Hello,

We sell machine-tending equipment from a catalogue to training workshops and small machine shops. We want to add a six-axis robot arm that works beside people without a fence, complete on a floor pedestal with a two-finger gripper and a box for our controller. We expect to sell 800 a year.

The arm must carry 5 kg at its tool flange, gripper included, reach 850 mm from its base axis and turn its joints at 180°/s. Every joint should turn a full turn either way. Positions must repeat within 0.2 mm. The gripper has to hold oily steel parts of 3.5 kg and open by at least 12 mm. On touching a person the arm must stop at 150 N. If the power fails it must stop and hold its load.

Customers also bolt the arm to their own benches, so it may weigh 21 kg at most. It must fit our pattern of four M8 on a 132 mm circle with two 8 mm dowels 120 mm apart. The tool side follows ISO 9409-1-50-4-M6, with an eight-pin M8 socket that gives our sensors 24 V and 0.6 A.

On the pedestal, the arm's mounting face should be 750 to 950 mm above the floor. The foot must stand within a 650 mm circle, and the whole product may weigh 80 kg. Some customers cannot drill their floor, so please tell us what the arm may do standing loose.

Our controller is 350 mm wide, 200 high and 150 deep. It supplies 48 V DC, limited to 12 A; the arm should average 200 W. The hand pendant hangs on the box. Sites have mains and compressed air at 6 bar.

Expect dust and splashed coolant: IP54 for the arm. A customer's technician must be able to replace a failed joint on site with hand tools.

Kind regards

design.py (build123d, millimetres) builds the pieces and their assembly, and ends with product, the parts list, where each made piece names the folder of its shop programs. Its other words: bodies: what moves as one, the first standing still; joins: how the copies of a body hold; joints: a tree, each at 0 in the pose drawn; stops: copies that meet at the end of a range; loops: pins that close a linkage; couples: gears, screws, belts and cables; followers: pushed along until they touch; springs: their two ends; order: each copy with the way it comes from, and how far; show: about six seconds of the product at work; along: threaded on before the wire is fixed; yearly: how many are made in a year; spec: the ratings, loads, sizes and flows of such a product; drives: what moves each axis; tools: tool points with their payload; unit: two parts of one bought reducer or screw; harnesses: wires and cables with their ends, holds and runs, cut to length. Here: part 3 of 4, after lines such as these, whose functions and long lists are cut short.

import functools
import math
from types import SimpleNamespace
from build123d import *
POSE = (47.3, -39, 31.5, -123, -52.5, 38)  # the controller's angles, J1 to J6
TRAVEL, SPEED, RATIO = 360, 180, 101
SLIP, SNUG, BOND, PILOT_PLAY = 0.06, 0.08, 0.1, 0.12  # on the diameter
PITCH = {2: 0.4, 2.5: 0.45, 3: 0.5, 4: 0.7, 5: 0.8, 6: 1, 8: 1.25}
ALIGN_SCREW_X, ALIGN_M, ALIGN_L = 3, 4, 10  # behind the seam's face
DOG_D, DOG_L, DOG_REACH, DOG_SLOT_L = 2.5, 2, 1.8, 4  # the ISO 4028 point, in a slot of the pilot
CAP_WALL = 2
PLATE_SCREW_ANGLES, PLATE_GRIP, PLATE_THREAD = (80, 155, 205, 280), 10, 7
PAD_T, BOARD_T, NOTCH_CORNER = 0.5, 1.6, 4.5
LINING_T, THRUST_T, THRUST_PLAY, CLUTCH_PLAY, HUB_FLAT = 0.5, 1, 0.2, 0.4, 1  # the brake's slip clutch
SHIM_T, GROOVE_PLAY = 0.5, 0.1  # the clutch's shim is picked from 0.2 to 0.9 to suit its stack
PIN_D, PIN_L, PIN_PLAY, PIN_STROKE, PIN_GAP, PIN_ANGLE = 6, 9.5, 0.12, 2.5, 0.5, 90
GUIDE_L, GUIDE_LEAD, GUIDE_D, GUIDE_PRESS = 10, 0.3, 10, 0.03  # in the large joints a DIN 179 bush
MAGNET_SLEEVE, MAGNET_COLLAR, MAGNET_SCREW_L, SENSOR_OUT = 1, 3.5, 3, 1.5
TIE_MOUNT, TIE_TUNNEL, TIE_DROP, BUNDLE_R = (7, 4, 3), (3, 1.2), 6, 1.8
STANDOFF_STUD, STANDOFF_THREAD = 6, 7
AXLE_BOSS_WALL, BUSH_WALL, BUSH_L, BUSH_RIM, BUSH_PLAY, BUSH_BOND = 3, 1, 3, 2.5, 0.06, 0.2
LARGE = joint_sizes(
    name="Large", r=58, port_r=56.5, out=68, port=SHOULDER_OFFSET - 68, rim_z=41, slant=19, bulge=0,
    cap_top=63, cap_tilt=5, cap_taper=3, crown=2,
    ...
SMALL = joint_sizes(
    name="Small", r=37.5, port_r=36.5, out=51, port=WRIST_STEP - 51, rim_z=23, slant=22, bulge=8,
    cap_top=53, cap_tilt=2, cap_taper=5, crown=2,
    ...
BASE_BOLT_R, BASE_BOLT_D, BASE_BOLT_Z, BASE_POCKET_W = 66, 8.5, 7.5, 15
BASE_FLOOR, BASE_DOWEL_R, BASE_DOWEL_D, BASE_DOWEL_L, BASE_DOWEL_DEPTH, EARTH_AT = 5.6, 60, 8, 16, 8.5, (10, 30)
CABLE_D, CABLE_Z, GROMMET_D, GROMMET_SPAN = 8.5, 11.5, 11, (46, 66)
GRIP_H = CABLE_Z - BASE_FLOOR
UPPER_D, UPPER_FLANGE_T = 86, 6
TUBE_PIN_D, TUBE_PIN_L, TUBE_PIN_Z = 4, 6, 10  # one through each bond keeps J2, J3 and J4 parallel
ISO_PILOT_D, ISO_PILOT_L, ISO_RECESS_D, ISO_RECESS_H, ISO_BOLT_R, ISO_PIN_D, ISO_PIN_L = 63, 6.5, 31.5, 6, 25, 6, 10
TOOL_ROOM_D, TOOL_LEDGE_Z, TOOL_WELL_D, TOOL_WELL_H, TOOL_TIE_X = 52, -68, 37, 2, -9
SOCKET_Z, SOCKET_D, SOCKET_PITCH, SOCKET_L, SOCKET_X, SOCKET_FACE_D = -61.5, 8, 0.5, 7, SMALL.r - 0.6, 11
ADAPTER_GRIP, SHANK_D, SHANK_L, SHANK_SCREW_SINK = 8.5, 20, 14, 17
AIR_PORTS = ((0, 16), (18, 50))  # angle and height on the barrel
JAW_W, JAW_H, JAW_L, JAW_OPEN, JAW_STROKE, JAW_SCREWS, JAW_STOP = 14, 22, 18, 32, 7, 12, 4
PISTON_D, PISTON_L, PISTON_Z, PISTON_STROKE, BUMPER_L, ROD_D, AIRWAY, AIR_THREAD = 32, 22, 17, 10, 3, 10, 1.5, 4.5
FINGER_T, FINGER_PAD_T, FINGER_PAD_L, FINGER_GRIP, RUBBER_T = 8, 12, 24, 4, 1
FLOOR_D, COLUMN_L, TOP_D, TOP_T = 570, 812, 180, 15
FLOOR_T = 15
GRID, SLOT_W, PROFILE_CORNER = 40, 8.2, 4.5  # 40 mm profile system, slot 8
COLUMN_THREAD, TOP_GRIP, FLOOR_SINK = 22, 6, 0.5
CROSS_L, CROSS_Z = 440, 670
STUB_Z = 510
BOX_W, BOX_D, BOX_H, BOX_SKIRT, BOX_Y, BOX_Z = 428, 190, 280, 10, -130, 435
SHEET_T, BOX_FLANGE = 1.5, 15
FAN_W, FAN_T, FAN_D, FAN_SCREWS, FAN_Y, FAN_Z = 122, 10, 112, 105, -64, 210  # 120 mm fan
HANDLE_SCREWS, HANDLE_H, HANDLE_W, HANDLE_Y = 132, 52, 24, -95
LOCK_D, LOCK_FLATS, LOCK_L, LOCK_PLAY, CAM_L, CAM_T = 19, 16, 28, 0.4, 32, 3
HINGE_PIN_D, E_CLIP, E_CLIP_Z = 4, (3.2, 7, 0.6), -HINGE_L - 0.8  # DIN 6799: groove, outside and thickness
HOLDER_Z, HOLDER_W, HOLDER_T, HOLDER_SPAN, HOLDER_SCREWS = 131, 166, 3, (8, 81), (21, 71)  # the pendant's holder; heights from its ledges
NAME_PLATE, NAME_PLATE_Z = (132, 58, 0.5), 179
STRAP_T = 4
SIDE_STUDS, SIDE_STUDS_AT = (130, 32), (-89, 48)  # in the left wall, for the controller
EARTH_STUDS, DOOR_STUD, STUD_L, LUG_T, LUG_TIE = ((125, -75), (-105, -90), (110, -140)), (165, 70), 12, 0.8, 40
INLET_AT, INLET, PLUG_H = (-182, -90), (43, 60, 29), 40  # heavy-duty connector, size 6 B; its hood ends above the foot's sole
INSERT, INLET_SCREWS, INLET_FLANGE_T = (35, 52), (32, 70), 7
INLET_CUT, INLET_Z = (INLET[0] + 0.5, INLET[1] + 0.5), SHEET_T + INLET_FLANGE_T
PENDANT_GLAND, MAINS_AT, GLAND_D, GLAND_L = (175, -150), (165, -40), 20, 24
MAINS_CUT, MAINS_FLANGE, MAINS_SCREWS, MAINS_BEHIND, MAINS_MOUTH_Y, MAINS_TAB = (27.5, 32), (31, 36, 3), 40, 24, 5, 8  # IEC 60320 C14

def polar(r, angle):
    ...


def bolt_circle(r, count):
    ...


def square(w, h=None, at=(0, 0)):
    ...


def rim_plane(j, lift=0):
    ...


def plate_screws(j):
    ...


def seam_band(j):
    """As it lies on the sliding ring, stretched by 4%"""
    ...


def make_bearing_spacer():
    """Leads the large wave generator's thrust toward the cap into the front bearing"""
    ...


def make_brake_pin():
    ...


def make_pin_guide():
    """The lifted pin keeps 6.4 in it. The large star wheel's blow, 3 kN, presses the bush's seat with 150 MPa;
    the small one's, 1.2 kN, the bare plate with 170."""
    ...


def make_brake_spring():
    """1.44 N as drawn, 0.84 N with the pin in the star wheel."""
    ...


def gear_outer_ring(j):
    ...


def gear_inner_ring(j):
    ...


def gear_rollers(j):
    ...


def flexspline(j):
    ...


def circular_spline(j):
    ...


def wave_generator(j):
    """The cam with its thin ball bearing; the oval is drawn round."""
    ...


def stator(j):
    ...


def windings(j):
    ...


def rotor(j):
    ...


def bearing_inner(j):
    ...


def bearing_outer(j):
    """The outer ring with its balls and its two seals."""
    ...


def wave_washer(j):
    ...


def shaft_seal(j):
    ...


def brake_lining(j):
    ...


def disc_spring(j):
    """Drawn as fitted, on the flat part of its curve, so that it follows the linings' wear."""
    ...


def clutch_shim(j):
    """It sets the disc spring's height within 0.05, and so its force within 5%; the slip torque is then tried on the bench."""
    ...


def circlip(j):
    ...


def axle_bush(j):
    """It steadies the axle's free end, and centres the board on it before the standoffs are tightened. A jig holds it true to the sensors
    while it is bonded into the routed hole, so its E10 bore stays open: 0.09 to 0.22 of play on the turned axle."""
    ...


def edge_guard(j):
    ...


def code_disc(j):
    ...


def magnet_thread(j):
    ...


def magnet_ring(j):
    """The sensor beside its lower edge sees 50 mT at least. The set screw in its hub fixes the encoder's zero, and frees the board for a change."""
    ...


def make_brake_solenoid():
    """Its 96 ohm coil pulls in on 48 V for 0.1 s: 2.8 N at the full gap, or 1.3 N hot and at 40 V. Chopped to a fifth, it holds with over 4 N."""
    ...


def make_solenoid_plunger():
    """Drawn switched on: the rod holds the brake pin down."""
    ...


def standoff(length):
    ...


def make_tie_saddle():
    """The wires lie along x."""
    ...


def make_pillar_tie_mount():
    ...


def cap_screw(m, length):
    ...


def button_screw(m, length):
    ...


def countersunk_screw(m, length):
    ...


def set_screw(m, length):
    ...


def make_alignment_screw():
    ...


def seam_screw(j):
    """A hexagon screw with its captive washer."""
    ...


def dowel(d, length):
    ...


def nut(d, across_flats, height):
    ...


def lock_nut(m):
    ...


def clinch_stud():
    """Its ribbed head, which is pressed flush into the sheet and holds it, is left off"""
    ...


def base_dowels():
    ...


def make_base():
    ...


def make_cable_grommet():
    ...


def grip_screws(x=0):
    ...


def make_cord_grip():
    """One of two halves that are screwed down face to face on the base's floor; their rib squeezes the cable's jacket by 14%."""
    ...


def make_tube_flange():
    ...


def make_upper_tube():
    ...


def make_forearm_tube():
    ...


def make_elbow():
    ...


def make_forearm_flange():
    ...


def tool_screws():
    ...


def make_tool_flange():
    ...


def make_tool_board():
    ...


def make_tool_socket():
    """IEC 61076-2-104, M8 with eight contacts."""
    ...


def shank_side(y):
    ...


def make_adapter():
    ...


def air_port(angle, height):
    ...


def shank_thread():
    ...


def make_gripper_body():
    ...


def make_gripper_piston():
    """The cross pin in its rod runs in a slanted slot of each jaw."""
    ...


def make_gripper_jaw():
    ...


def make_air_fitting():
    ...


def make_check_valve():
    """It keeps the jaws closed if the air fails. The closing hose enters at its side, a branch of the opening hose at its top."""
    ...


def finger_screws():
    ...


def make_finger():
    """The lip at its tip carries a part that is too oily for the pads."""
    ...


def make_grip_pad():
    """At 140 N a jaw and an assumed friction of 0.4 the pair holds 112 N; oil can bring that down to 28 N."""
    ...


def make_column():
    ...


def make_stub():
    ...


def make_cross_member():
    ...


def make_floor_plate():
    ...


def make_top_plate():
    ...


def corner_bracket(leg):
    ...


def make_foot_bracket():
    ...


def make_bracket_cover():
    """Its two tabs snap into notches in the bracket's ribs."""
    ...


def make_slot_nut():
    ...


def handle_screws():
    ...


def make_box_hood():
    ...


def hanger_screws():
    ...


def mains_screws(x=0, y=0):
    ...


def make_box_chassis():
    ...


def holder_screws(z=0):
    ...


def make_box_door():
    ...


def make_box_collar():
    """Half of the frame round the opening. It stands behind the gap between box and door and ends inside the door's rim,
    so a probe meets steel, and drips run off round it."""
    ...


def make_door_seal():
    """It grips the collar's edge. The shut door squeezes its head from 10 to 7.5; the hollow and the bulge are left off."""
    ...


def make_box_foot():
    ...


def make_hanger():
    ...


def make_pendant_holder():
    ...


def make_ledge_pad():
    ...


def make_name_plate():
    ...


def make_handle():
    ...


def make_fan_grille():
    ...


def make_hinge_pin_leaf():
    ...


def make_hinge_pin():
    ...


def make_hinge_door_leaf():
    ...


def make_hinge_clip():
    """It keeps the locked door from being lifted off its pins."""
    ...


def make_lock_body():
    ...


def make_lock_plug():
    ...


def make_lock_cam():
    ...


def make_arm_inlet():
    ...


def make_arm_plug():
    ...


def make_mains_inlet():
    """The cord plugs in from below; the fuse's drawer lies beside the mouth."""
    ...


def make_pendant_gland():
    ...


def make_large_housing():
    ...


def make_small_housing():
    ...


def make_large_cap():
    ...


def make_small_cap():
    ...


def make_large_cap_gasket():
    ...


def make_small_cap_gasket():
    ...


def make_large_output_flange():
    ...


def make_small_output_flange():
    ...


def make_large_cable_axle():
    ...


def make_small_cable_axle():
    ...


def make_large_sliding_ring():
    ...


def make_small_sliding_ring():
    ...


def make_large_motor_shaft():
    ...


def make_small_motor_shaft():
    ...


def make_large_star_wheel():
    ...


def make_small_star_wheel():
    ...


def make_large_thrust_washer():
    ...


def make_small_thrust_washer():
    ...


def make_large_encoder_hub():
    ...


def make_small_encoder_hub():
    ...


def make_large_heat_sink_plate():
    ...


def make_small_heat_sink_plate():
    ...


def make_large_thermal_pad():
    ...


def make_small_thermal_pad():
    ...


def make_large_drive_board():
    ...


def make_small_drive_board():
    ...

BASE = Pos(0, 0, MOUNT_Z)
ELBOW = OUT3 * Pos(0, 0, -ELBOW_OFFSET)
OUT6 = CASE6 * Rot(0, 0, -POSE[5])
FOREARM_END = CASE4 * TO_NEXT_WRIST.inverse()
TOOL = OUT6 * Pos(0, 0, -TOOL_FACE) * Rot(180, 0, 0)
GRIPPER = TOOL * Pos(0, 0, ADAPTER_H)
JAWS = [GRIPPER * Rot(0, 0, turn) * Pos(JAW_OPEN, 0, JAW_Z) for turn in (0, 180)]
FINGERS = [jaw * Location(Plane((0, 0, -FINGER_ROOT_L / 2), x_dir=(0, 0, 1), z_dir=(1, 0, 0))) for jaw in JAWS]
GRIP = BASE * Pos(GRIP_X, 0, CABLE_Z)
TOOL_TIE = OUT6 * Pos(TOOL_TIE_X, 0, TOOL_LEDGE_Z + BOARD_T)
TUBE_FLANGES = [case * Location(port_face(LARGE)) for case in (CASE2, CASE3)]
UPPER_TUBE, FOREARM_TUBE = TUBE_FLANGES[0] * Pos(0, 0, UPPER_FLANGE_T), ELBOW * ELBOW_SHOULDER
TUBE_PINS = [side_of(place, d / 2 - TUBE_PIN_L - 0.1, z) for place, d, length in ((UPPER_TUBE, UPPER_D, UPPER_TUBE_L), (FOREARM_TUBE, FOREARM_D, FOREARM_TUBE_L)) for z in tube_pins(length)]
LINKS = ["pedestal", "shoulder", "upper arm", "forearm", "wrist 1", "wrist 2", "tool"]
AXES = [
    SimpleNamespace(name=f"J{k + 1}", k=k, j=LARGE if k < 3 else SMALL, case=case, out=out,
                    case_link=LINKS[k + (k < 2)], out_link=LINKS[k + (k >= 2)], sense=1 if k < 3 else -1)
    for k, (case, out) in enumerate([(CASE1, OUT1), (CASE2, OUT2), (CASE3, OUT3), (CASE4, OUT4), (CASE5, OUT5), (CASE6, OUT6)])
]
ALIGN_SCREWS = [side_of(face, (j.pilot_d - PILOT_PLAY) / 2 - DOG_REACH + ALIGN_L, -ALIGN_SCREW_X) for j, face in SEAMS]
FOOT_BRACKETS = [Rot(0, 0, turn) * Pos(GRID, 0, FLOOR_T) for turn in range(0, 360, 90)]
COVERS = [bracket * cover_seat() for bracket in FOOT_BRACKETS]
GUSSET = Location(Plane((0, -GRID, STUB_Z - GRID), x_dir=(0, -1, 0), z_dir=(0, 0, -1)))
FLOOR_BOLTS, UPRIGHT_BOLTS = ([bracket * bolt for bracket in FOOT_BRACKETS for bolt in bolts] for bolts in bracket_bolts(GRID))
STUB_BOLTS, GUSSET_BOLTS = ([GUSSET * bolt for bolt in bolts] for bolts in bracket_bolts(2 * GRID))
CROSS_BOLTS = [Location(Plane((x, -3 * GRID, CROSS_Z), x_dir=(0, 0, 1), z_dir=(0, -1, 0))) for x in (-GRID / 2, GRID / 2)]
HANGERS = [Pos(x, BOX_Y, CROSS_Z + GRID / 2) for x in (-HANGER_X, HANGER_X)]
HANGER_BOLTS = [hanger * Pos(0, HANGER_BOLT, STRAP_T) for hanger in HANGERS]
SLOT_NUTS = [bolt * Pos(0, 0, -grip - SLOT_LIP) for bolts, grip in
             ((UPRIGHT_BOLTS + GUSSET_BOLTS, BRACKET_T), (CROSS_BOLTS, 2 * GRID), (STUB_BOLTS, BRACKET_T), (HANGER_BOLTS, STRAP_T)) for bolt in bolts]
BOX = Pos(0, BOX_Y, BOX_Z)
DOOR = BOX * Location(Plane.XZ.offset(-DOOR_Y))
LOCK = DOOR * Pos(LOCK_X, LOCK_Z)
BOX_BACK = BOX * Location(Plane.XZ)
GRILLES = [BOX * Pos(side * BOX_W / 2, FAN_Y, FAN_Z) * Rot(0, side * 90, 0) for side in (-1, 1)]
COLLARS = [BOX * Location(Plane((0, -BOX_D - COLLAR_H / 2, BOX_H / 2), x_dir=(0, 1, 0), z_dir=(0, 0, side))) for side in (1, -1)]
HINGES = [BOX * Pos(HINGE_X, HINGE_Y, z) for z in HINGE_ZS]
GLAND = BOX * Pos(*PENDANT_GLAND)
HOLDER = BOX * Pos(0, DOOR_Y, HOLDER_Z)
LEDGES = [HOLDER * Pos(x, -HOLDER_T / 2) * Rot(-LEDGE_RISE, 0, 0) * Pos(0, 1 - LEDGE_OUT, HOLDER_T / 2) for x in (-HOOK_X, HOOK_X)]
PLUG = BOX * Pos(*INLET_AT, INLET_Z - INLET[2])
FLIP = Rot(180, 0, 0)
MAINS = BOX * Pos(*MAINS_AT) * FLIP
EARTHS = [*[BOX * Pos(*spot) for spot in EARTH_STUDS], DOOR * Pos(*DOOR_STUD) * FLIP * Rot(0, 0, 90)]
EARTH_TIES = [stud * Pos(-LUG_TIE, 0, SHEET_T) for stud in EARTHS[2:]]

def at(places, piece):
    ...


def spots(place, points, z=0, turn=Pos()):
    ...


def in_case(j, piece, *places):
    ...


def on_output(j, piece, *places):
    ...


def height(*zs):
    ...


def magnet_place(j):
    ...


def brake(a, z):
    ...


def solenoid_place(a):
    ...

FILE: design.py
def axle_mouths(j):
    return Pos(0, 0, j.axle_top), Pos(0, 0, j.axle_z) * FLIP


def post(a, angle):
    """The foot of a standoff, with y toward the joint's axis."""
    return a.case * Pos(*polar(a.j.post_r, angle), a.j.board_top) * Rot(0, 0, angle + 90)


def standoffs(length=None):
    """Axis, foot and length of the standoffs."""
    return [(a, post(a, angle), own) for a in AXES for angle, own in a.j.posts.items() if length in (None, own)]


def pillar_mount(a):
    return post(a, list(a.j.posts)[a.j.tie_post]) * Pos(0, 0, a.j.tie_z)


def saddle(a):
    """On the wall of the heat sink's notch."""
    return a.case * Location(Plane((a.j.post_r, -a.j.notch_w / 2, a.j.board_z - TIE_DROP), x_dir=(0, 0, 1), z_dir=(0, 1, 0)))


if __name__ == "__main__":
    assembly = Compound(children=[
        *in_case(LARGE, make_large_housing()),  # Large housing
        *in_case(LARGE, make_large_cap()),  # Large cap
        *in_case(LARGE, make_large_cap_gasket(), Location(rim_plane(LARGE))),  # Large cap gasket
        *in_case(LARGE, make_large_sliding_ring()),  # Large sliding ring
        *in_case(LARGE, seam_band(LARGE)),  # Large seam band
        *in_case(LARGE, stator(LARGE)),  # Large stator
        *in_case(LARGE, windings(LARGE)),  # Large windings
        *in_case(LARGE, rotor(LARGE)),  # Large rotor
        *in_case(LARGE, make_large_motor_shaft()),  # Large motor shaft
        *in_case(LARGE, bearing_inner(LARGE), *height(LARGE.front_z, LARGE.rear_z)),  # Large bearing inner ring
        *in_case(LARGE, bearing_outer(LARGE), *height(LARGE.front_z, LARGE.rear_z)),  # Large bearing outer ring
        *in_case(LARGE, wave_washer(LARGE), *height(LARGE.rear_z + LARGE.bearing_b)),  # Large wave washer
        *in_case(LARGE, make_large_heat_sink_plate()),  # Large heat sink plate
        *in_case(LARGE, gear_outer_ring(LARGE)),  # Large gear outer ring
        *in_case(LARGE, gear_rollers(LARGE)),  # Large gear rollers
        *on_output(LARGE, gear_inner_ring(LARGE)),  # Large gear inner ring
        *in_case(LARGE, flexspline(LARGE)),  # Large flexspline
        *on_output(LARGE, circular_spline(LARGE)),  # Large circular spline
        *in_case(LARGE, wave_generator(LARGE)),  # Large wave generator
        *in_case(LARGE, cap_screw(LARGE.gear_m, LARGE.gear_l), *spots(Pos(), bolt_circle(LARGE.gear_r, LARGE.gear_n), LARGE.race_low, FLIP)),  # Large gear screw
        *on_output(LARGE, make_large_output_flange()),  # Large output flange
        *on_output(LARGE, make_large_cable_axle()),  # Large cable axle
        *on_output(LARGE, shaft_seal(LARGE), *height(LARGE.spline_z - LARGE.seal[2])),  # Large shaft seal
        *on_output(LARGE, cap_screw(LARGE.gear_m, LARGE.spline_l), *spots(Pos(), bolt_circle(LARGE.spline_r, LARGE.gear_n), LARGE.recess_z, FLIP)),  # Large spline screw
        *on_output(LARGE, seam_screw(LARGE), *spots(Pos(), bolt_circle(LARGE.seam_r, LARGE.seam_n), LARGE.keyhole_z)),  # Large seam screw
        *in_case(LARGE, brake_lining(LARGE), *height(LARGE.hub_z - LINING_T, LARGE.star_z - LINING_T)),  # Large brake lining
        *in_case(LARGE, make_large_thrust_washer(), *height(LARGE.thrust_z)),  # Large thrust washer
        *in_case(LARGE, disc_spring(LARGE), *height(LARGE.spring_z)),  # Large disc spring
        *in_case(LARGE, clutch_shim(LARGE), *height(LARGE.shim_z)),  # Large clutch shim
        *in_case(LARGE, circlip(LARGE), *height(LARGE.groove_z)),  # Large circlip
        *in_case(LARGE, make_large_star_wheel(), *height(LARGE.star_z)),  # Large star wheel
        *in_case(LARGE, make_large_encoder_hub(), *height(LARGE.hub_z)),  # Large encoder hub
        *in_case(LARGE, code_disc(LARGE), *height(LARGE.disc_z)),  # Large code disc
        *in_case(LARGE, make_large_thermal_pad(), *height(LARGE.board_z - PAD_T)),  # Large thermal pad
        *in_case(LARGE, make_large_drive_board(), *height(LARGE.board_z)),  # Large drive board
        *in_case(LARGE, axle_bush(LARGE), *height(LARGE.board_top)),  # Large axle bush
        *on_output(LARGE, edge_guard(LARGE), *axle_mouths(LARGE)),  # Large edge guard
        *in_case(LARGE, magnet_ring(LARGE), magnet_place(LARGE)),  # Large magnet ring
        *in_case(SMALL, make_small_housing()),  # Small housing
        *in_case(SMALL, make_small_cap()),  # Small cap
        *in_case(SMALL, make_small_cap_gasket(), Location(rim_plane(SMALL))),  # Small cap gasket
        *in_case(SMALL, make_small_sliding_ring()),  # Small sliding ring
        *in_case(SMALL, seam_band(SMALL)),  # Small seam band
        *in_case(SMALL, stator(SMALL)),  # Small stator
        *in_case(SMALL, windings(SMALL)),  # Small windings
        *in_case(SMALL, rotor(SMALL)),  # Small rotor
        *in_case(SMALL, make_small_motor_shaft()),  # Small motor shaft
        *in_case(SMALL, bearing_inner(SMALL), *height(SMALL.front_z, SMALL.rear_z)),  # Small bearing inner ring
        *in_case(SMALL, bearing_outer(SMALL), *height(SMALL.front_z, SMALL.rear_z)),  # Small bearing outer ring
        *in_case(SMALL, wave_washer(SMALL), *height(SMALL.rear_z + SMALL.bearing_b)),  # Small wave washer
        *in_case(SMALL, make_small_heat_sink_plate()),  # Small heat sink plate
        *in_case(SMALL, gear_outer_ring(SMALL)),  # Small gear outer ring
        *in_case(SMALL, gear_rollers(SMALL)),  # Small gear rollers
        *on_output(SMALL, gear_inner_ring(SMALL)),  # Small gear inner ring
        *in_case(SMALL, flexspline(SMALL)),  # Small flexspline
        *on_output(SMALL, circular_spline(SMALL)),  # Small circular spline
        *in_case(SMALL, wave_generator(SMALL)),  # Small wave generator
        *in_case(SMALL, cap_screw(SMALL.gear_m, SMALL.gear_l), *spots(Pos(), bolt_circle(SMALL.gear_r, SMALL.gear_n), SMALL.race_low, FLIP)),  # Small gear screw
        *on_output(SMALL, make_small_output_flange()),  # Small output flange
        *on_output(SMALL, make_small_cable_axle()),  # Small cable axle
        *on_output(SMALL, shaft_seal(SMALL), *height(SMALL.spline_z - SMALL.seal[2])),  # Small shaft seal
        *on_output(SMALL, cap_screw(SMALL.gear_m, SMALL.spline_l), *spots(Pos(), bolt_circle(SMALL.spline_r, SMALL.gear_n), SMALL.recess_z, FLIP)),  # Small spline screw
        *on_output(SMALL, seam_screw(SMALL), *spots(Pos(), bolt_circle(SMALL.seam_r, SMALL.seam_n), SMALL.keyhole_z)),  # Small seam screw
        *in_case(SMALL, brake_lining(SMALL), *height(SMALL.hub_z - LINING_T, SMALL.star_z - LINING_T)),  # Small brake lining
        *in_case(SMALL, make_small_thrust_washer(), *height(SMALL.thrust_z)),  # Small thrust washer
        *in_case(SMALL, disc_spring(SMALL), *height(SMALL.spring_z)),  # Small disc spring
        *in_case(SMALL, clutch_shim(SMALL), *height(SMALL.shim_z)),  # Small clutch shim
        *in_case(SMALL, circlip(SMALL), *height(SMALL.groove_z)),  # Small circlip
        *in_case(SMALL, make_small_star_wheel(), *height(SMALL.star_z)),  # Small star wheel
        *in_case(SMALL, make_small_encoder_hub(), *height(SMALL.hub_z)),  # Small encoder hub
        *in_case(SMALL, code_disc(SMALL), *height(SMALL.disc_z)),  # Small code disc
        *in_case(SMALL, make_small_thermal_pad(), *height(SMALL.board_z - PAD_T)),  # Small thermal pad
        *in_case(SMALL, make_small_drive_board(), *height(SMALL.board_z)),  # Small drive board
        *in_case(SMALL, axle_bush(SMALL), *height(SMALL.board_top)),  # Small axle bush
        *on_output(SMALL, edge_guard(SMALL), *axle_mouths(SMALL)),  # Small edge guard
        *in_case(SMALL, magnet_ring(SMALL), magnet_place(SMALL)),  # Small magnet ring
        *at([a.case * magnet_place(a.j) * magnet_thread(a.j) * Pos(0, 0, MAGNET_SCREW_L - MAGNET_COLLAR - SLIP / 2) for a in AXES], set_screw(2.5, MAGNET_SCREW_L)),  # Magnet screw
        *at([brake(a, a.j.pin_z) for a in AXES], make_brake_pin()),  # Brake pin
        *at([brake(a, a.j.guide_z) for a in AXES if a.j is LARGE], make_pin_guide()),  # Pin guide
        *in_case(LARGE, make_bearing_spacer(), *height(LARGE.spline_top)),  # Bearing spacer
        *at([brake(a, a.j.guide_z) for a in AXES], make_brake_spring()),  # Brake spring
        *at(map(solenoid_place, AXES), make_brake_solenoid()),  # Brake solenoid
        *at(map(solenoid_place, AXES), make_solenoid_plunger()),  # Solenoid plunger
        *at([place for a in AXES for place in spots(a.case, plate_screws(a.j), a.j.plate_seat + PLATE_GRIP)], cap_screw(3, 16)),  # Plate screw
        *at([foot for _, foot, _ in standoffs(15)], standoff(15)),  # Short standoff
        *at([foot for _, foot, _ in standoffs(20)], standoff(20)),  # Long standoff
        *at([foot * Pos(0, 0, length + CAP_WALL) for _, foot, length in standoffs()], button_screw(3, 8)),  # Cap screw
        *at(ALIGN_SCREWS, make_alignment_screw()),  # Alignment screw
        *at([*map(saddle, AXES), *EARTH_TIES, TOOL_TIE], make_tie_saddle()),  # Tie saddle
        *at(map(pillar_mount, AXES), make_pillar_tie_mount()),  # Pillar tie mount
        BASE * make_base(),  # Base-1
        BASE * Pos(0, 0, CABLE_Z) * Rot(0, -90, 0) * make_cable_grommet(),  # Cable grommet-1
        *at([GRIP * FLIP, GRIP], make_cord_grip()),  # Cord grip
        *at(spots(GRIP, grip_screws(), GRIP_H), cap_screw(3, 16)),  # Grip screw
        BASE * Pos(*EARTH_AT, BASE_FLOOR) * button_screw(4, 5),  # Earth screw-1
        *at(spots(BASE, bolt_circle(BASE_BOLT_R, 4), BASE_BOLT_Z), cap_screw(8, 20)),  # Base bolt
        *at(spots(BASE, base_dowels(), -BASE_DOWEL_L / 2), dowel(BASE_DOWEL_D, BASE_DOWEL_L)),  # Base dowel
        *at(TUBE_FLANGES, make_tube_flange()),  # Tube flange
        UPPER_TUBE * make_upper_tube(),  # Upper tube-1
        *at([place for flange in TUBE_FLANGES for place in spots(flange, bolt_circle(LARGE.seam_r, LARGE.seam_n), UPPER_FLANGE_T)], cap_screw(4, 14)),  # Tube screw
        ELBOW * make_elbow(),  # Elbow-1
        FOREARM_TUBE * make_forearm_tube(),  # Forearm tube-1
        *at(TUBE_PINS, dowel(TUBE_PIN_D, TUBE_PIN_L)),  # Tube pin
        FOREARM_END * make_forearm_flange(),  # Forearm flange-1
        *at(spots(FOREARM_END, bolt_circle(SMALL.seam_r, SMALL.seam_n), SMALL.keyhole_z), seam_screw(SMALL)),  # Small seam screw
        FOREARM_END * make_small_sliding_ring(),  # Small sliding ring-4
        FOREARM_END * seam_band(SMALL),  # Small seam band-4
        OUT6 * make_tool_flange(),  # Tool flange-1
        OUT6 * Pos(0, 0, TOOL_LEDGE_Z) * make_tool_board(),  # Tool board-1
        *at(spots(OUT6, tool_screws(), TOOL_LEDGE_Z + BOARD_T), cap_screw(2.5, 6)),  # Tool board screw

        OUT6 * Pos(SOCKET_X, 0, SOCKET_Z) * Rot(0, 90, 0) * make_tool_socket(),  # Tool socket-1
        TOOL * Pos(ISO_BOLT_R, 0, -ISO_PIN_L / 2) * dowel(ISO_PIN_D, ISO_PIN_L),  # Tool dowel-1
        TOOL * make_adapter(),  # Adapter-1
        *at(spots(TOOL, bolt_circle(ISO_BOLT_R, 4), ADAPTER_GRIP), cap_screw(6, 16)),  # Adapter screw
        TOOL * Location(shank_side(SMALL.r - SHANK_SCREW_SINK)) * cap_screw(6, 30),  # Shank screw-1
        GRIPPER * make_gripper_body(),  # Gripper body-1
        GRIPPER * make_gripper_piston(),  # Gripper piston-1
        *at(JAWS, make_gripper_jaw()),  # Gripper jaw
        GRIPPER * air_port(*AIR_PORTS[0]) * make_check_valve(),  # Check valve-1
        GRIPPER * air_port(*AIR_PORTS[1]) * make_air_fitting(),  # Air fitting-1
        *at(FINGERS, make_finger()),  # Finger
        *at([finger * Pos(0, 0, FINGER_T - FINGER_PAD_T - RUBBER_T) for finger in FINGERS], make_grip_pad()),  # Grip pad
        *at([place for finger in FINGERS for place in spots(finger, finger_screws(), FINGER_GRIP)], cap_screw(4, 10)),  # Finger screw
        Pos() * make_floor_plate(),  # Floor plate-1
        Pos(0, 0, FLOOR_T) * make_column(),  # Column-1
        *at(spots(Pos(), square(GRID), FLOOR_SINK, FLIP), countersunk_screw(8, 30)),  # Floor screw
        BASE * Pos(0, 0, -TOP_T) * make_top_plate(),  # Top plate-1
        *at(spots(BASE, square(GRID), TOP_GRIP - TOP_T), cap_screw(8, 25)),  # Top screw
        *at(FOOT_BRACKETS, make_foot_bracket()),  # Foot bracket
        *at(COVERS, make_bracket_cover()),  # Bracket cover
        GUSSET * corner_bracket(2 * GRID),  # Gusset-1
        Pos(0, -GRID, STUB_Z) * Rot(90, 0, 0) * make_stub(),  # Stub-1
        Pos(0, -2 * GRID, CROSS_Z) * Location(Plane.YZ) * make_cross_member(),  # Cross member-1
        *at(FLOOR_BOLTS + UPRIGHT_BOLTS + GUSSET_BOLTS + STUB_BOLTS, button_screw(8, 16)),  # Bracket bolt
        *at(CROSS_BOLTS, cap_screw(8, 90)),  # Cross bolt
        *at(SLOT_NUTS, make_slot_nut()),  # Slot nut
        *at(HANGERS, make_hanger()),  # Hanger
        *at(HANGER_BOLTS, button_screw(8, 16)),  # Hanger bolt
        *at(spots(BOX_BACK, hanger_screws(), SHEET_T), button_screw(6, 16)),  # Hanger screw
        *at(spots(BOX_BACK, hanger_screws(), -STRAP_T, FLIP), lock_nut(6)),  # Hanger nut
        BOX * make_box_hood(),  # Box hood-1
        BOX * make_box_chassis(),  # Box chassis-1
        BOX * make_box_foot(),  # Box foot-1
        *at(COLLARS, make_box_collar()),  # Box collar
        BOX * make_box_door(),  # Box door-1
        BOX * make_door_seal(),  # Door seal-1
        *at(HINGES, make_hinge_pin_leaf()),  # Hinge pin leaf
        *at(HINGES, make_hinge_door_leaf()),  # Hinge door leaf
        *at(HINGES, make_hinge_pin()),  # Hinge pin
        *at([hinge * Pos(0, 0, E_CLIP_Z) for hinge in HINGES], make_hinge_clip()),  # Hinge clip
        LOCK * make_lock_body(),  # Lock body-1
        LOCK * make_lock_plug(),  # Lock plug-1
        LOCK * make_lock_cam(),  # Lock cam-1
        LOCK * Pos(0, 0, -SHEET_T) * FLIP * nut(LOCK_D, 22, 4),  # Lock nut-1
        DOOR * Pos(0, NAME_PLATE_Z, HOLDER_T) * make_name_plate(),  # Name plate-1
        HOLDER * make_pendant_holder(),  # Pendant holder-1
        *at(LEDGES, make_ledge_pad()),  # Ledge pad
        *at(spots(DOOR, holder_screws(HOLDER_Z), HOLDER_T), button_screw(4, 12)),  # Holder screw
        *at(spots(DOOR, holder_screws(HOLDER_Z), -SHEET_T, FLIP), lock_nut(4)),  # Holder nut
        *at(spots(BOX * Location(Plane.YZ.offset(-BOX_W / 2)), square(*SIDE_STUDS, at=SIDE_STUDS_AT)), clinch_stud()),  # Side stud
        *at(EARTHS, clinch_stud()),  # Earth stud
        *at([stud * Pos(0, 0, SHEET_T + LUG_T) for stud in EARTHS], lock_nut(4)),  # Earth nut
        BOX * Pos(0, HANDLE_Y, BOX_H) * make_handle(),  # Handle-1
        *at(spots(BOX, handle_screws(), BOX_H - SHEET_T, FLIP), button_screw(6, 12)),  # Handle screw
        *at(GRILLES, make_fan_grille()),  # Fan grille
        *at([place for grille in GRILLES for place in spots(grille, square(FAN_SCREWS), -SHEET_T, FLIP)], button_screw(4, 8)),  # Grille screw
        BOX * Pos(*INLET_AT, INLET_Z) * make_arm_inlet(),  # Arm inlet-1
        *at(spots(BOX, square(*INLET_SCREWS, at=INLET_AT), 0, FLIP), button_screw(4, 8)),  # Inlet screw
        PLUG * make_arm_plug(),  # Arm plug-1
        GLAND * make_pendant_gland(),  # Pendant gland-1
        GLAND * Pos(0, 0, SHEET_T) * nut(GLAND_D, 26, 6),  # Gland nut-1
        MAINS * make_mains_inlet(),  # Mains inlet-1
        *at(spots(MAINS, mains_screws(), MAINS_FLANGE[2]), countersunk_screw(3, 10)),  # Mains screw
        *at(spots(BOX, mains_screws(*MAINS_AT), SHEET_T), lock_nut(3)),  # Mains nut
    ])


# ======== The product ========

GREY, BLUE, SILVER, BOX_GREY = "#76736f paint", "#9cc3e6 plastic", "anodised aluminium", "#4b4c4a paint"
CAST, BAR, STRONG, PROFILE, SHEET, PLATE = "aluminium A356", "aluminium 6061-T6", "aluminium 7075-T6", "aluminium 6063-T6", "steel DC01", "mild steel S235"


def point(place, x=0, y=0, z=0):
    return [round(v, 3) for v in (place * Pos(x, y, z)).position]


def way(place, x=0, y=0, z=0):
    return [round(v, 6) for v in ((place * Pos(x, y, z)).position - place.position).normalized()]


def copies(name, first, last):
    return [f"{name}-{n}" for n in range(first, last + 1)]


def several(a, name, count):
    """A joint's own copies of a piece of its size."""
    return copies(f"{a.j.name} {name}", a.k % 3 * count + 1, (a.k % 3 + 1) * count)


def one(a, name):
    return several(a, name, 1)[0]


def each(a, *names):
    return [one(a, name) for name in names]


def shared(a, name, count=1):
    """A joint's own copies of a piece that all six share."""
    return copies(name, a.k * count + 1, (a.k + 1) * count)


def pin_guide(a):
    return shared(a, "Pin guide") if a.j is LARGE else []


def bearing_spacer(a):
    return shared(a, "Bearing spacer") if a.j.spacer else []


def on_posts(a, name, length=None):
    return [f"{name}-{n}" for n, (axis, *_) in enumerate(standoffs(length), 1) if axis is a]


def board_standoffs(a):
    return on_posts(a, "Short standoff", 15) + on_posts(a, "Long standoff", 20)


def made(name, material, finish, **more):
    return {name: {"folder": name.lower().replace(" ", "_"), "material": material, "finish": finish, **more}}


def bought(name, sold_as, material, finish, grams, **more):
    return {name: {"bought": sold_as, "material": material, "finish": finish, "grams": grams, **more}}


def threads(m, points, z0, z1, male=False, pitch=None):
    return [{"male": male, "d": m, "pitch": pitch or PITCH[m], "from": [x, y, z0], "to": [x, y, z1]} for x, y in points]


def joint_pieces(j, motor, bearing, band, grams):
    n, centre = j.name, [(0, 0)]
    gear = f"strain wave reducer, hollow hat unit {j.gear} with crossed roller bearing, 100 to 1, {j.running} N m at 2000 rpm, {j.mean} N m largest average{', high-torque series' if j is SMALL else ''}"
    ball = f"thin section bearing {bearing}-2RS C3, {j.journal_d} x {j.bearing_d} x {j.bearing_b}, sealed"
    return {
        **made(f"{n} housing", CAST, GREY, inside="aluminium"),
        **made(f"{n} cap", "ABS", BLUE),
        **made(f"{n} cap gasket", "foam", "dark grey rubber"),
        **made(f"{n} sliding ring", "PTFE", "white plastic", flexible=True),
        **made(f"{n} motor shaft", STRONG, SILVER),
        **made(f"{n} heat sink plate", BAR, "aluminium"),
        **made(f"{n} output flange", STRONG, SILVER),
        **made(f"{n} cable axle", BAR, "aluminium"),
        **made(f"{n} star wheel", "wear steel 450 HB", "blackened steel"),
        **made(f"{n} thrust washer", "stainless steel 304", "steel"),
        **made(f"{n} encoder hub", STRONG, SILVER),
        **made(f"{n} thermal pad", "silicone", "grey rubber"),
        **made(f"{n} drive board", "FR4", "green plastic"),
        **bought(f"{n} stator", motor, "laminated silicon steel", "steel", grams["stator"]),
        **bought(f"{n} windings", motor, "copper, potted", "copper", grams["windings"]),
        **bought(f"{n} rotor", motor, "steel ring with neodymium magnets", "nickel", grams["rotor"]),
        **bought(f"{n} bearing inner ring", ball, "bearing steel", "ground steel", 0.4 * grams["bearing"]),
        **bought(f"{n} bearing outer ring", ball, "bearing steel", "ground steel", 0.6 * grams["bearing"]),
        **bought(f"{n} wave washer", f"wave spring washer for a {j.bearing_d} mm bearing bore, {j.waves} waves, 40 N", "spring steel", "bright steel", 0.5, flexible=True),
        **bought(f"{n} gear outer ring", gear, "bearing steel", "grey steel", grams["outer ring"]),
        **bought(f"{n} gear rollers", gear, "bearing steel", "bright steel", grams["rollers"]),
        **bought(f"{n} gear inner ring", gear, "bearing steel", "grey steel", grams["inner ring"]),
        **bought(f"{n} flexspline", gear, "alloy steel", "bright steel", grams["flexspline"]),
        **bought(f"{n} circular spline", gear, "ductile iron", "bright steel", grams["spline"], threads=threads(j.gear_m, bolt_circle(j.spline_r, j.gear_n), j.spline_z, j.spline_top)),
        **bought(f"{n} wave generator", gear, "alloy steel", "bright steel", grams["generator"]),
        **bought(f"{n} seam band", f"flat rubber ring {band}, nbr", "rubber", "black rubber", grams["band"]),
        **bought(f"{n} shaft seal", "rotary shaft seal {} x {} x {}, type G, nbr".format(*j.seal), "rubber", "black rubber", grams["seal"]),
        **bought(f"{n} seam screw", f"hexagon screw with captive washer, DIN 6900, M{j.seam_m} x {j.seam_l}, 10.9", "bolt steel", "zinc steel", grams["screw"],
                 threads=threads(j.seam_m, centre, 0, -j.seam_l, True)),
        **bought(f"{n} code disc", f"reflective encoder code disc {j.disc_d} x {j.disc_bore} with index, 318 lines an inch on radius {j.track_r}", "stainless steel", "chrome", grams["disc"]),
        **bought(f"{n} magnet ring", f"encoder hub, aluminium, tapped M2.5, with a sintered N42SH ring {j.magnet_d} / {j.axle_end + 2 * MAGNET_SLEEVE:g}, {j.magnet_h} high, magnetised across",
                 "neodymium on aluminium", "nickel", grams["magnet"],
                 threads=[{"male": False, "d": 2.5, "pitch": PITCH[2.5], "from": point(magnet_thread(j)), "to": point(magnet_thread(j), z=-MAGNET_COLLAR)}]),
        **bought(f"{n} brake lining", f"friction washer for a slip hub, {2 * j.star_root} x {j.hub_d + CLUTCH_PLAY} x {LINING_T}, resin-bonded, friction 0.35", "phenolic laminate", "brown plastic", grams["lining"]),
        **bought(f"{n} disc spring", f"preloading disc spring {2 * j.star_root} x {j.hub_d + CLUTCH_PLAY} x {j.spring_t}, free height {j.spring_free}, {j.spring_force} N at {j.spring_fitted}",
                 "spring steel", "blackened steel", grams["spring"]),
        **bought(f"{n} clutch shim", f"shim ring {j.hub_d} x {j.shim_d} x {SHIM_T}, steel, DIN 988", "mild steel", "steel", grams["shim"]),
        **bought(f"{n} circlip", f"external circlip DIN 471, {j.hub_d} x {j.clip_t}", "spring steel", "blackened steel", grams["clip"], flexible=True),
        **bought(f"{n} axle bush", f"flanged plain bush {j.axle_d} x {j.axle_d + 2 * BUSH_WALL} x {BUSH_L}, flange {j.axle_d + 2 * BUSH_RIM:g}, plastic", "PA6-GF30", "dark grey plastic", grams["bush"]),
        **bought(f"{n} edge guard", f"push-in cable bush for a {j.axle_bore} mm bore, nylon", "PA6", "white plastic", grams["guard"]),
        f"{n} gear screw": {"bought": f"ISO4762 M{j.gear_m}x{j.gear_l}"},
        f"{n} spline screw": {"bought": f"ISO4762 M{j.gear_m}x{j.spline_l}"},
    }


def pieces():
    centre = [(0, 0)]
    solenoid = "tubular push solenoid 11 x 14 with solder pins, 12 V 1.5 W without end, 48 V 24 W at 5% duty, stroke 2.5, 2.5 N"
    gripper = "pneumatic parallel gripper, double-acting cylinder 32 x 10 with slot cam, shank 20 tapped M6 across, stroke 14, 140 N a jaw at 6 bar"
    hinge, lock = "weld-on hinge 8 x 40, headed pin 4 grooved for a clip", f"quarter-turn cam lock 19 x 28, flats 16, cam {CAM_L}"
    screws = {"Plate screw": "ISO4762 M3x16", "Cap screw": "ISO7380 M3x8", "Tube pin": "ISO2338 4x6", "Hinge clip": "DIN6799 3.2", "Earth screw": "ISO7380 M4x5",
              "Base dowel": "ISO2338 8x16", "Tool board screw": "ISO4762 M2.5x6", "Tool dowel": "ISO2338 6x10",
              "Adapter screw": "ISO4762 M6x16", "Shank screw": "ISO4762 M6x30", "Floor screw": "ISO10642 M8x30", "Top screw": "ISO4762 M8x25",
              "Bracket bolt": "ISO7380 M8x16", "Cross bolt": "ISO4762 M8x90", "Hanger bolt": "ISO7380 M8x16", "Hanger screw": "ISO7380 M6x16",
              "Hanger nut": "ISO7040 M6", "Holder screw": "ISO7380 M4x12", "Holder nut": "ISO10511 M4", "Handle screw": "ISO7380 M6x12",
              "Grille screw": "ISO7380 M4x8", "Inlet screw": "ISO7380 M4x8", "Grip screw": "ISO4762 M3x16",
              "Side stud": "STUD M4x12", "Earth nut": "ISO10511 M4", "Mains screw": "ISO10642 M3x10", "Mains nut": "ISO10511 M3"}
    return {
        **joint_pieces(LARGE, "frameless torque motor 85 x 13, bore 51, 1.4 N m, 3.9 N m peak, wound for 3700 rpm at 48 V", 6806, "110 x 6 x 1",
                       {"stator": 164, "windings": 168, "rotor": 120, "bearing": 25, "outer ring": 500, "rollers": 31, "inner ring": 295,
                        "flexspline": 128, "spline": 175, "generator": 155, "seal": 1.3, "screw": 2.3, "disc": 1.6, "magnet": 24, "band": 2.6,
                        "lining": 0.6, "spring": 3.3, "shim": 3.1, "clip": 3.5, "bush": 0.4, "guard": 0.16}),
        **joint_pieces(SMALL, "frameless torque motor 50 x 8, bore 26, 0.25 N m, 0.7 N m peak, wound for 3700 rpm at 48 V", 6803, "70 x 4.7 x 1",
                       {"stator": 40, "windings": 43, "rotor": 33, "bearing": 8, "outer ring": 157, "rollers": 6, "inner ring": 77,
                        "flexspline": 45, "spline": 48, "generator": 29, "seal": 0.5, "screw": 1, "disc": 1.4, "magnet": 11.4, "band": 1.3,
                        "lining": 0.3, "spring": 1, "shim": 1.2, "clip": 1.3, "bush": 0.3, "guard": 0.07}),
        **made("Brake pin", "alloy steel 42CrMo4", "blackened steel"),
        **made("Brake spring", "spring steel", "steel"),
        **made("Base", BAR, SILVER),
        **made("Cord grip", BAR, "aluminium"),
        **made("Tube flange", BAR, SILVER),
        **made("Upper tube", BAR, SILVER),
        **made("Elbow", CAST, GREY, inside="aluminium"),
        **made("Forearm tube", BAR, SILVER),
        **made("Forearm flange", BAR, SILVER),
        **made("Tool flange", BAR, SILVER),
        **made("Tool board", "FR4", "green plastic"),
        **made("Adapter", BAR, SILVER),
        **made("Finger", BAR, "black anodised"),
        **made("Grip pad", "rubber NBR", "black rubber"),
        **made("Floor plate", PLATE, "zinc steel"),
        **made("Column", PROFILE, SILVER),
        **made("Top plate", BAR, SILVER),
        **made("Stub", PROFILE, SILVER),
        **made("Cross member", PROFILE, SILVER),
        **made("Hanger", PLATE, "zinc steel"),
        **made("Box hood", SHEET, BOX_GREY),
        **made("Box chassis", SHEET, BOX_GREY),
        **made("Box foot", PLATE, BOX_GREY),
        **made("Box collar", SHEET, BOX_GREY),
        **made("Box door", SHEET, BOX_GREY),
        **made("Name plate", "aluminium 5052-H32", SILVER),
        **made("Pendant holder", PLATE, BOX_GREY),
        **made("Bearing spacer", BAR, "aluminium"),
        **bought("Brake solenoid", solenoid, "zinc steel with tinned pins", "zinc steel", 8),
        **bought("Solenoid plunger", solenoid, "nickel-plated steel", "steel", 1.5),
        **{name: {"bought": f"brass board pillar, hexagon 5.5 x {length}, M3 stud and M3 thread", "material": "brass", "finish": "brass", "grams": 0.22 * length,
                  "threads": threads(3, centre, 0, -STANDOFF_STUD, True) + threads(3, centre, length, length - STANDOFF_THREAD)}
           for name, length in (("Short standoff", 15), ("Long standoff", 20))},
        **bought("Magnet screw", f"set screw M2.5 x {MAGNET_SCREW_L} with nylon tip", "stainless steel", "steel", 0.09, threads=threads(2.5, centre, 0, -MAGNET_SCREW_L, True)),  # 0.03 N m: 60 N
        **bought("Alignment screw", f"set screw with dog point, ISO 4028, M{ALIGN_M} x {ALIGN_L}, 45H", "bolt steel", "zinc steel", 0.7, threads=threads(ALIGN_M, centre, 0, DOG_L - ALIGN_L, True)),
        **bought("Tie saddle", "miniature glue-on mount for a 2.5 mm cable tie", "PA6", "white plastic", 0.08),
        **bought("Pillar tie mount", "push-on mount for a 2.5 mm cable tie, for a 5.5 mm hexagon pillar", "PA6", "white plastic", 0.16),
        **bought("Pin guide", f"press-fit drill bush DIN 179 A, {PIN_D} x {GUIDE_D} x {GUIDE_L}, hardened and ground", "hardened steel", "ground steel", 3.9),
        **bought("Cable grommet", "rubber sleeve grommet for an 11 mm hole, cable 8.5", "rubber", "black rubber", 1),
        **bought("Tool socket", "circular connector M8 A, 8 pins, panel, front mount, 30 V, 1.5 A, with leads", "brass", "nickel", 4, threads=threads(SOCKET_D, centre, 0, -SOCKET_L, True, SOCKET_PITCH)),
        **bought("Gripper body", gripper, "aluminium", SILVER, 370,
                 threads=[{"male": False, "d": m, "pitch": PITCH[m], "from": point(mouth), "to": point(mouth, z=-depth)}
                          for mouth, m, depth in [(shank_thread(), 6, SHANK_D), *[(air_port(*port), 5, AIR_THREAD) for port in AIR_PORTS]]]),
        **bought("Gripper piston", gripper, "aluminium with a steel rod", "steel", 75),
        **bought("Gripper jaw", gripper, "stainless steel", "steel", 50,
                 threads=[{"male": False, "d": 4, "pitch": PITCH[4], "from": [0, 0, z], "to": [-8, 0, z]} for z in (-JAW_SCREWS / 2, JAW_SCREWS / 2)]),
        **bought("Air fitting", "push-in fitting M5, 4 mm tube, 10 bar", "brass", "nickel", 5, threads=threads(5, centre, 0, -4, True)),
        **bought("Check valve", "piloted check valve M5, with push-in ports for 4 mm tube", "brass", "nickel", 16, threads=threads(5, centre, 0, -4, True)),
        **bought("Foot bracket", "die-cast corner bracket 40 x 40 x 80 for slot 8 profile", "aluminium", "aluminium", 96),
        **bought("Bracket cover", "snap-on cover for a corner bracket 40 x 40 x 80", "PA6", "light grey plastic", 7),
        **bought("Gusset", "die-cast corner bracket 80 x 80 x 80 for slot 8 profile", "aluminium", "aluminium", 230),
        **bought("Slot nut", "T-slot nut for profile, slot 8, M8, steel", "mild steel", "zinc steel", 12.6, threads=threads(8, centre, 1.2, -6.4)),
        **bought("Door seal", "push-on cabinet edge seal with steel carrier and sponge bulb, EPDM, flame retardant, for 1.5 mm sheet, 1.3 m", "rubber", "black rubber", 190),
        **bought("Ledge pad", "self-adhesive glide pad 44 x 14 x 1", "PVC", "light grey plastic", 0.7),
        **bought("Hinge pin leaf", hinge, "mild steel", BOX_GREY, 8),
        **bought("Hinge pin", hinge, "mild steel", "blackened steel", 4.6),
        **bought("Hinge door leaf", hinge, "mild steel", BOX_GREY, 12),
        **bought("Lock body", lock, "zinc", "black paint", 40, threads=threads(LOCK_D, centre, 0, -LOCK_L, True, 1)),
        **bought("Lock plug", lock, "zinc", "black paint", 25),
        **bought("Lock cam", lock, "mild steel", "zinc steel", 17),
        **bought("Lock nut", lock, "mild steel", "zinc steel", 4, threads=threads(LOCK_D, centre, 0, 4, pitch=1)),
        **bought("Handle", "bridge handle, 132 mm centres, M6 inserts", "PA6-GF30", "black plastic", 70, threads=threads(6, [(x, 0) for x, _ in handle_screws()], 0, 12)),
        **bought("Fan grille", "filter grille for a 120 mm fan, with mat and M4 inserts", "ABS", "black plastic", 50, threads=threads(4, square(FAN_SCREWS), 0, 8)),
        **bought("Arm inlet", "heavy-duty connector 6 B, rear-mounted housing and low, latched side-entry hood, 6 poles and earth, 16 A", "aluminium", "grey paint", 120,
                 threads=threads(4, square(*INLET_SCREWS), 0, -INLET_FLANGE_T)),
        **bought("Arm plug", "heavy-duty connector 6 B, rear-mounted housing and low, latched side-entry hood, 6 poles and earth, 16 A", "aluminium", "grey paint", 170),
        **bought("Mains inlet", "IEC appliance inlet C14, 250 V 10 A, with fuse T 6.3 A, screwed, 6.3 mm tabs", "PA6", "black plastic", 18),
        **bought("Pendant gland", "cable gland M20 x 1.5, nylon, for a 13 mm cable", "PA6", "black plastic", 11, threads=threads(GLAND_D, centre, 0, 9, True, 1.5)),
        **bought("Gland nut", "gland locknut M20 x 1.5, nylon", "PA6", "black plastic", 2, threads=threads(GLAND_D, centre, 0, 6, pitch=1.5)),
        **{name: {"bought": size} for name, size in screws.items()},
        "Earth stud": {"bought": "STUD M4x12", "finish": BOX_GREY},  # painted over outside, masked inside
        "Tube screw": {"bought": "ISO4762 M4x14", "finish": "zinc steel"},
        "Base bolt": {"bought": "ISO4762 M8x20", "finish": "blackened steel"},
        "Finger screw": {"bought": "ISO4762 M4x10", "finish": "blackened steel"},
    }


def rotor_copies(a):
    return [*each(a, "motor shaft", "rotor", "wave generator", "encoder hub", "code disc", "thrust washer", "disc spring", "clutch shim", "circlip"),
            *several(a, "bearing inner ring", 2), *several(a, "brake lining", 2), *bearing_spacer(a)]


def bodies():
    links = {link: [] for link in LINKS}
    for a in AXES:
        links[a.case_link] += [
            *each(a, "housing", "cap", "cap gasket", "sliding ring", "seam band", "stator", "windings", "wave washer", "heat sink plate"),
            *each(a, "gear outer ring", "gear rollers", "flexspline", "thermal pad", "drive board", "axle bush"),
            *several(a, "bearing outer ring", 2), *several(a, "gear screw", a.j.gear_n), *board_standoffs(a), *on_posts(a, "Cap screw"),
            *shared(a, "Plate screw", 4), *shared(a, "Brake spring"), *shared(a, "Brake solenoid"), *shared(a, "Alignment screw"),
            *shared(a, "Tie saddle"), *shared(a, "Pillar tie mount"), *pin_guide(a)]
        links[a.out_link] += [*each(a, "output flange", "gear inner ring", "circular spline", "cable axle", "shaft seal", "magnet ring"), *several(a, "edge guard", 2),
                              *several(a, "spline screw", a.j.gear_n), *several(a, "seam screw", a.j.seam_n), *shared(a, "Magnet screw")]
        links[f"{a.name} rotor"] = rotor_copies(a)
        links[f"{a.name} star wheel"] = each(a, "star wheel")
        links[f"{a.name} plunger"] = shared(a, "Solenoid plunger")
        links[f"{a.name} brake pin"] = shared(a, "Brake pin")
    links["pedestal"] = ["Floor plate-1", "Column-1", "Top plate-1", "Base-1", *links["pedestal"]]
    links["upper arm"] += ["Upper tube-1", *copies("Tube flange", 1, 2), *copies("Tube pin", 1, 2), *copies("Tube screw", 1, 20)]
    links["forearm"] += ["Elbow-1", "Forearm tube-1", "Forearm flange-1", "Small sliding ring-4", "Small seam band-4", "Alignment screw-8", *copies("Tube pin", 3, 4), *FOREARM_SCREWS]
    links["tool"] += ["Tool flange-1", "Tool board-1", "Tie saddle-9", *copies("Tool board screw", 1, 2), "Tool socket-1", "Alignment screw-9", "Tool dowel-1", "Adapter-1",
                      *copies("Adapter screw", 1, 4), "Shank screw-1", "Gripper body-1", "Check valve-1", "Air fitting-1"]
    for n in (1, 2):
        links[f"jaw {n}"] = [f"Gripper jaw-{n}", f"Finger-{n}", f"Grip pad-{n}", *copies("Finger screw", 2 * n - 1, 2 * n)]
    links["piston"] = ["Gripper piston-1"]
    links["door"] = ["Box door-1", "Name plate-1", "Lock body-1", "Lock nut-1", "Pendant holder-1", "Earth stud-4", "Earth nut-4", "Tie saddle-8",
                     *copies("Hinge door leaf", 1, 2), *copies("Ledge pad", 1, 2), *copies("Holder screw", 1, 4), *copies("Holder nut", 1, 4)]
    links["lock"] = ["Lock plug-1", "Lock cam-1"]
    return links


def joins():
    pairs = []
    for a in AXES:
        shaft = one(a, "motor shaft")
        pairs += [[*each(a, *names), "glue"] for names in (("stator", "housing"), ("rotor", "motor shaft"), ("code disc", "encoder hub"), ("axle bush", "drive board"))]
        pairs += [[*each(a, *names), "press"] for names in (("wave generator", "motor shaft"), ("encoder hub", "motor shaft"), ("shaft seal", "output flange"), ("seam band", "sliding ring"),
                                                            ("cable axle", "output flange"))]
        pairs += [[copy, one(a, "cable axle"), "press"] for copy in several(a, "edge guard", 2)] + [[copy, one(a, "heat sink plate"), "press"] for copy in pin_guide(a)]
        pairs += [[copy, shaft, "press"] for copy in several(a, "bearing inner ring", 2)]
        pairs += [[*pair, "glue"] for pair in zip(several(a, "brake lining", 2), each(a, "encoder hub", "thrust washer"))]
        pairs += [[several(a, "bearing outer ring", 2)[0], one(a, "housing"), "glue"], [*shared(a, "Brake solenoid"), one(a, "drive board"), "solder"]]
        pairs += [[*shared(a, "Tie saddle"), one(a, "heat sink plate"), "glue"], [*shared(a, "Pillar tie mount"), board_standoffs(a)[1], "press"]]
    return pairs + [
        *[[flange, "Upper tube-1", "glue"] for flange in copies("Tube flange", 1, 2)],
        ["Elbow-1", "Forearm tube-1", "glue"], ["Forearm flange-1", "Forearm tube-1", "glue"], ["Small seam band-4", "Small sliding ring-4", "press"],
        *[[f"Tube pin-{n}", "Upper tube-1" if n < 3 else "Forearm tube-1", "press"] for n in range(1, 5)],
        *[[f"Bracket cover-{n}", f"Foot bracket-{n}", "snap"] for n in range(1, 5)], *[[f"Grip pad-{n}", f"Finger-{n}", "glue"] for n in (1, 2)],
        ["Tool dowel-1", "Adapter-1", "press"], *[[pin, "Top plate-1", "press"] for pin in copies("Base dowel", 1, 2)],
        ["Box hood-1", "Box chassis-1", "weld"], ["Box foot-1", "Box chassis-1", "weld"],  # stitched by TIG, and the lips' corners closed
        *[[f"Hinge pin leaf-{n}", "Box hood-1", "weld"] for n in (1, 2)], *[[f"Hinge door leaf-{n}", "Box door-1", "weld"] for n in (1, 2)],
        *[[collar, "Box hood-1", "weld"] for collar in copies("Box collar", 1, 2)], ["Box collar-2", "Box chassis-1", "weld"],
        ["Cable grommet-1", "Base-1", "press"], *[["Door seal-1", collar, "press"] for collar in copies("Box collar", 1, 2)],
        *[[copy, "Pendant holder-1", "glue"] for copy in ("Name plate-1", *copies("Ledge pad", 1, 2))],
        *[[stud, "Box hood-1", "press"] for stud in copies("Side stud", 1, 4)], *[[stud, "Box chassis-1", "press"] for stud in copies("Earth stud", 1, 3)],
        ["Earth stud-4", "Box door-1", "press"], ["Tie saddle-7", "Box chassis-1", "glue"], ["Tie saddle-8", "Box door-1", "glue"], ["Tie saddle-9", "Tool board-1", "glue"],
    ]


def joints():
    return [
        # There are no hard stops; the program keeps the links off each other and off the pedestal, which leaves the elbow about 160 degrees each way.
        *[{"name": a.name, "type": "hinge", "on": LINKS[a.k], "moves": LINKS[a.k + 1], "at": point(a.case), "axis": way(a.case, z=a.sense),
           "range": [-TRAVEL - POSE[a.k], TRAVEL - POSE[a.k]]} for a in AXES],
        *[{"name": f"{a.name} rotor", "type": "hinge", "on": a.case_link, "moves": f"{a.name} rotor", "at": point(a.case), "axis": way(a.case, z=a.sense)} for a in AXES],
        *[{"name": f"{a.name} clutch", "type": "hinge", "on": f"{a.name} rotor", "moves": f"{a.name} star wheel", "at": point(a.case, z=a.j.star_z), "axis": way(a.case, z=1),
           "holds_by": [several(a, "brake lining", 2)[1], one(a, "star wheel")]} for a in AXES],
        *[{"name": f"{a.name} {name}", "type": "slide", "on": a.case_link, "moves": f"{a.name} {body}", "at": point(place), "axis": way(a.case, z=1),
           "range": [0, PIN_STROKE]} for a in AXES for name, body, place in (("solenoid", "plunger", solenoid_place(a)), ("brake", "brake pin", brake(a, a.j.deck)))],
        {"name": "gripper", "type": "slide", "on": "tool", "moves": "piston", "at": point(GRIPPER, z=PISTON_Z), "axis": way(GRIPPER, z=1), "range": [0, PISTON_STROKE]},
        *[{"name": f"jaw {n}", "type": "slide", "on": "tool", "moves": f"jaw {n}", "at": point(jaw), "axis": way(jaw, -1), "range": [0, JAW_STROKE]} for n, jaw in enumerate(JAWS, 1)],
        {"name": "door", "type": "hinge", "on": "pedestal", "moves": "door", "at": point(HINGES[0]), "axis": [0, 0, 1], "range": [0, 180], "after": {"lock": 90}},
        {"name": "lock", "type": "hinge", "on": "door", "moves": "lock", "at": point(LOCK), "axis": way(LOCK, z=1), "range": [0, 90], "holds_by": ["Lock body-1", "Lock plug-1"]},
    ]


def put(what, place=Pos(), travel=60, x=0, y=0, z=0):
    return {"put": [what] if isinstance(what, str) else what, "from": way(place, x, y, z), "travel": travel}


def group(name, first, *steps):
    return {"group": name, "steps": [{"put": [first] if isinstance(first, str) else first}, *steps]}


def joint_group(a, port_screws=()):
    """One joint module, built on the bench. Generator and hub are pressed on while both ends of the shaft are open, so that a mandrel
    under the far end takes the force and the bearings none. The screws at its port are started."""
    def from_cap(what):
        return put(what, a.case, 150, z=1)

    def from_output(what):
        return put(what, a.case, 150, z=-1)

    front, rear = map(list, zip(several(a, "bearing inner ring", 2), several(a, "bearing outer ring", 2)))
    upper, lower = several(a, "brake lining", 2)
    top_guard, end_guard = several(a, "edge guard", 2)
    return group(
        a.name, one(a, "housing"), from_cap(each(a, "stator", "windings")),
        group(f"{a.name} shaft", one(a, "motor shaft"), from_cap(one(a, "rotor")), from_output(front), from_cap(rear)), from_cap(f"@{a.name} shaft"),
        group(f"{a.name} plate", one(a, "heat sink plate"), *map(from_cap, pin_guide(a)), put(shared(a, "Tie saddle"), a.case, x=3, y=1)),
        from_cap(one(a, "wave washer")), from_cap(f"@{a.name} plate"), from_cap(shared(a, "Plate screw", 4)), *map(from_output, bearing_spacer(a)),
        from_output(each(a, "flexspline", "gear outer ring", "gear rollers", "gear inner ring", "circular spline")),
        from_output(one(a, "wave generator")), from_output(several(a, "gear screw", a.j.gear_n)),  # the generator centres the gear
        group(f"{a.name} clutch", one(a, "encoder hub"), *map(from_output, [upper, one(a, "star wheel"), lower, *each(a, "thrust washer", "disc spring", "clutch shim", "circlip")])),
        from_cap(f"@{a.name} clutch"),
        group(f"{a.name} output", one(a, "output flange"), from_cap(one(a, "shaft seal")), from_cap(one(a, "cable axle")), from_output(end_guard)), from_output(f"@{a.name} output"),
        from_output(several(a, "spline screw", a.j.gear_n)),
        *map(from_cap, [*shared(a, "Brake spring"), *shared(a, "Brake pin"), *each(a, "code disc", "thermal pad")]),
        group(f"{a.name} board", one(a, "drive board"), from_cap(shared(a, "Brake solenoid") + shared(a, "Solenoid plunger")), from_cap(one(a, "axle bush"))),
        from_cap(f"@{a.name} board"), from_cap(board_standoffs(a)), from_cap(shared(a, "Pillar tie mount")), from_cap(top_guard), from_cap(one(a, "magnet ring")),
        put(shared(a, "Magnet screw"), a.case * magnet_place(a.j), x=1),
        *[put(screws, a.case, x=1) for screws in [port_screws] if screws])


def twisted_on(what, flange, j, side):
    """Pushed over the screw heads and turned to the ends of the keyholes; side 1 if what carries the keyholes."""
    return {**put(what, flange, 40, z=side), "turn": {"at": point(flange), "axis": way(flange, z=1), "angle": -side * j.twist}}


def aligned(n):
    """The point goes into its slot before the seam is tightened."""
    return put(f"Alignment screw-{n}", ALIGN_SCREWS[n - 1], 30, z=1)


def pinned(*numbers):
    """The pins go in while the glue is wet."""
    return [put(f"Tube pin-{n}", TUBE_PINS[n - 1], 20, z=1) for n in numbers]


def banded(ring_copy, band_copy):
    """Both are closed rings, parked on the housing until the seam is tight and then slid into their seat"""
    return [{"put": [copy], "in_place": "opened"} for copy in (ring_copy, band_copy)]


def from_inside(screws, x=0, y=0):
    """Through the open front of the box."""
    return {"put": screws, "path": [[x, y, 0], [0, 0, -BOX_FLANGE], [0, -BOX_D - 30, 0]]}


def beside_tube(flange, first):
    """The screws of a tube flange come in from the side and then run along the tube."""
    return [{"put": [f"Tube screw-{n}"], "path": [[30 * v for v in way(flange, z=1)], [150 * v for v in way(flange, x, y)]]}
            for n, (x, y) in enumerate(bolt_circle(LARGE.seam_r, LARGE.seam_n), first)]
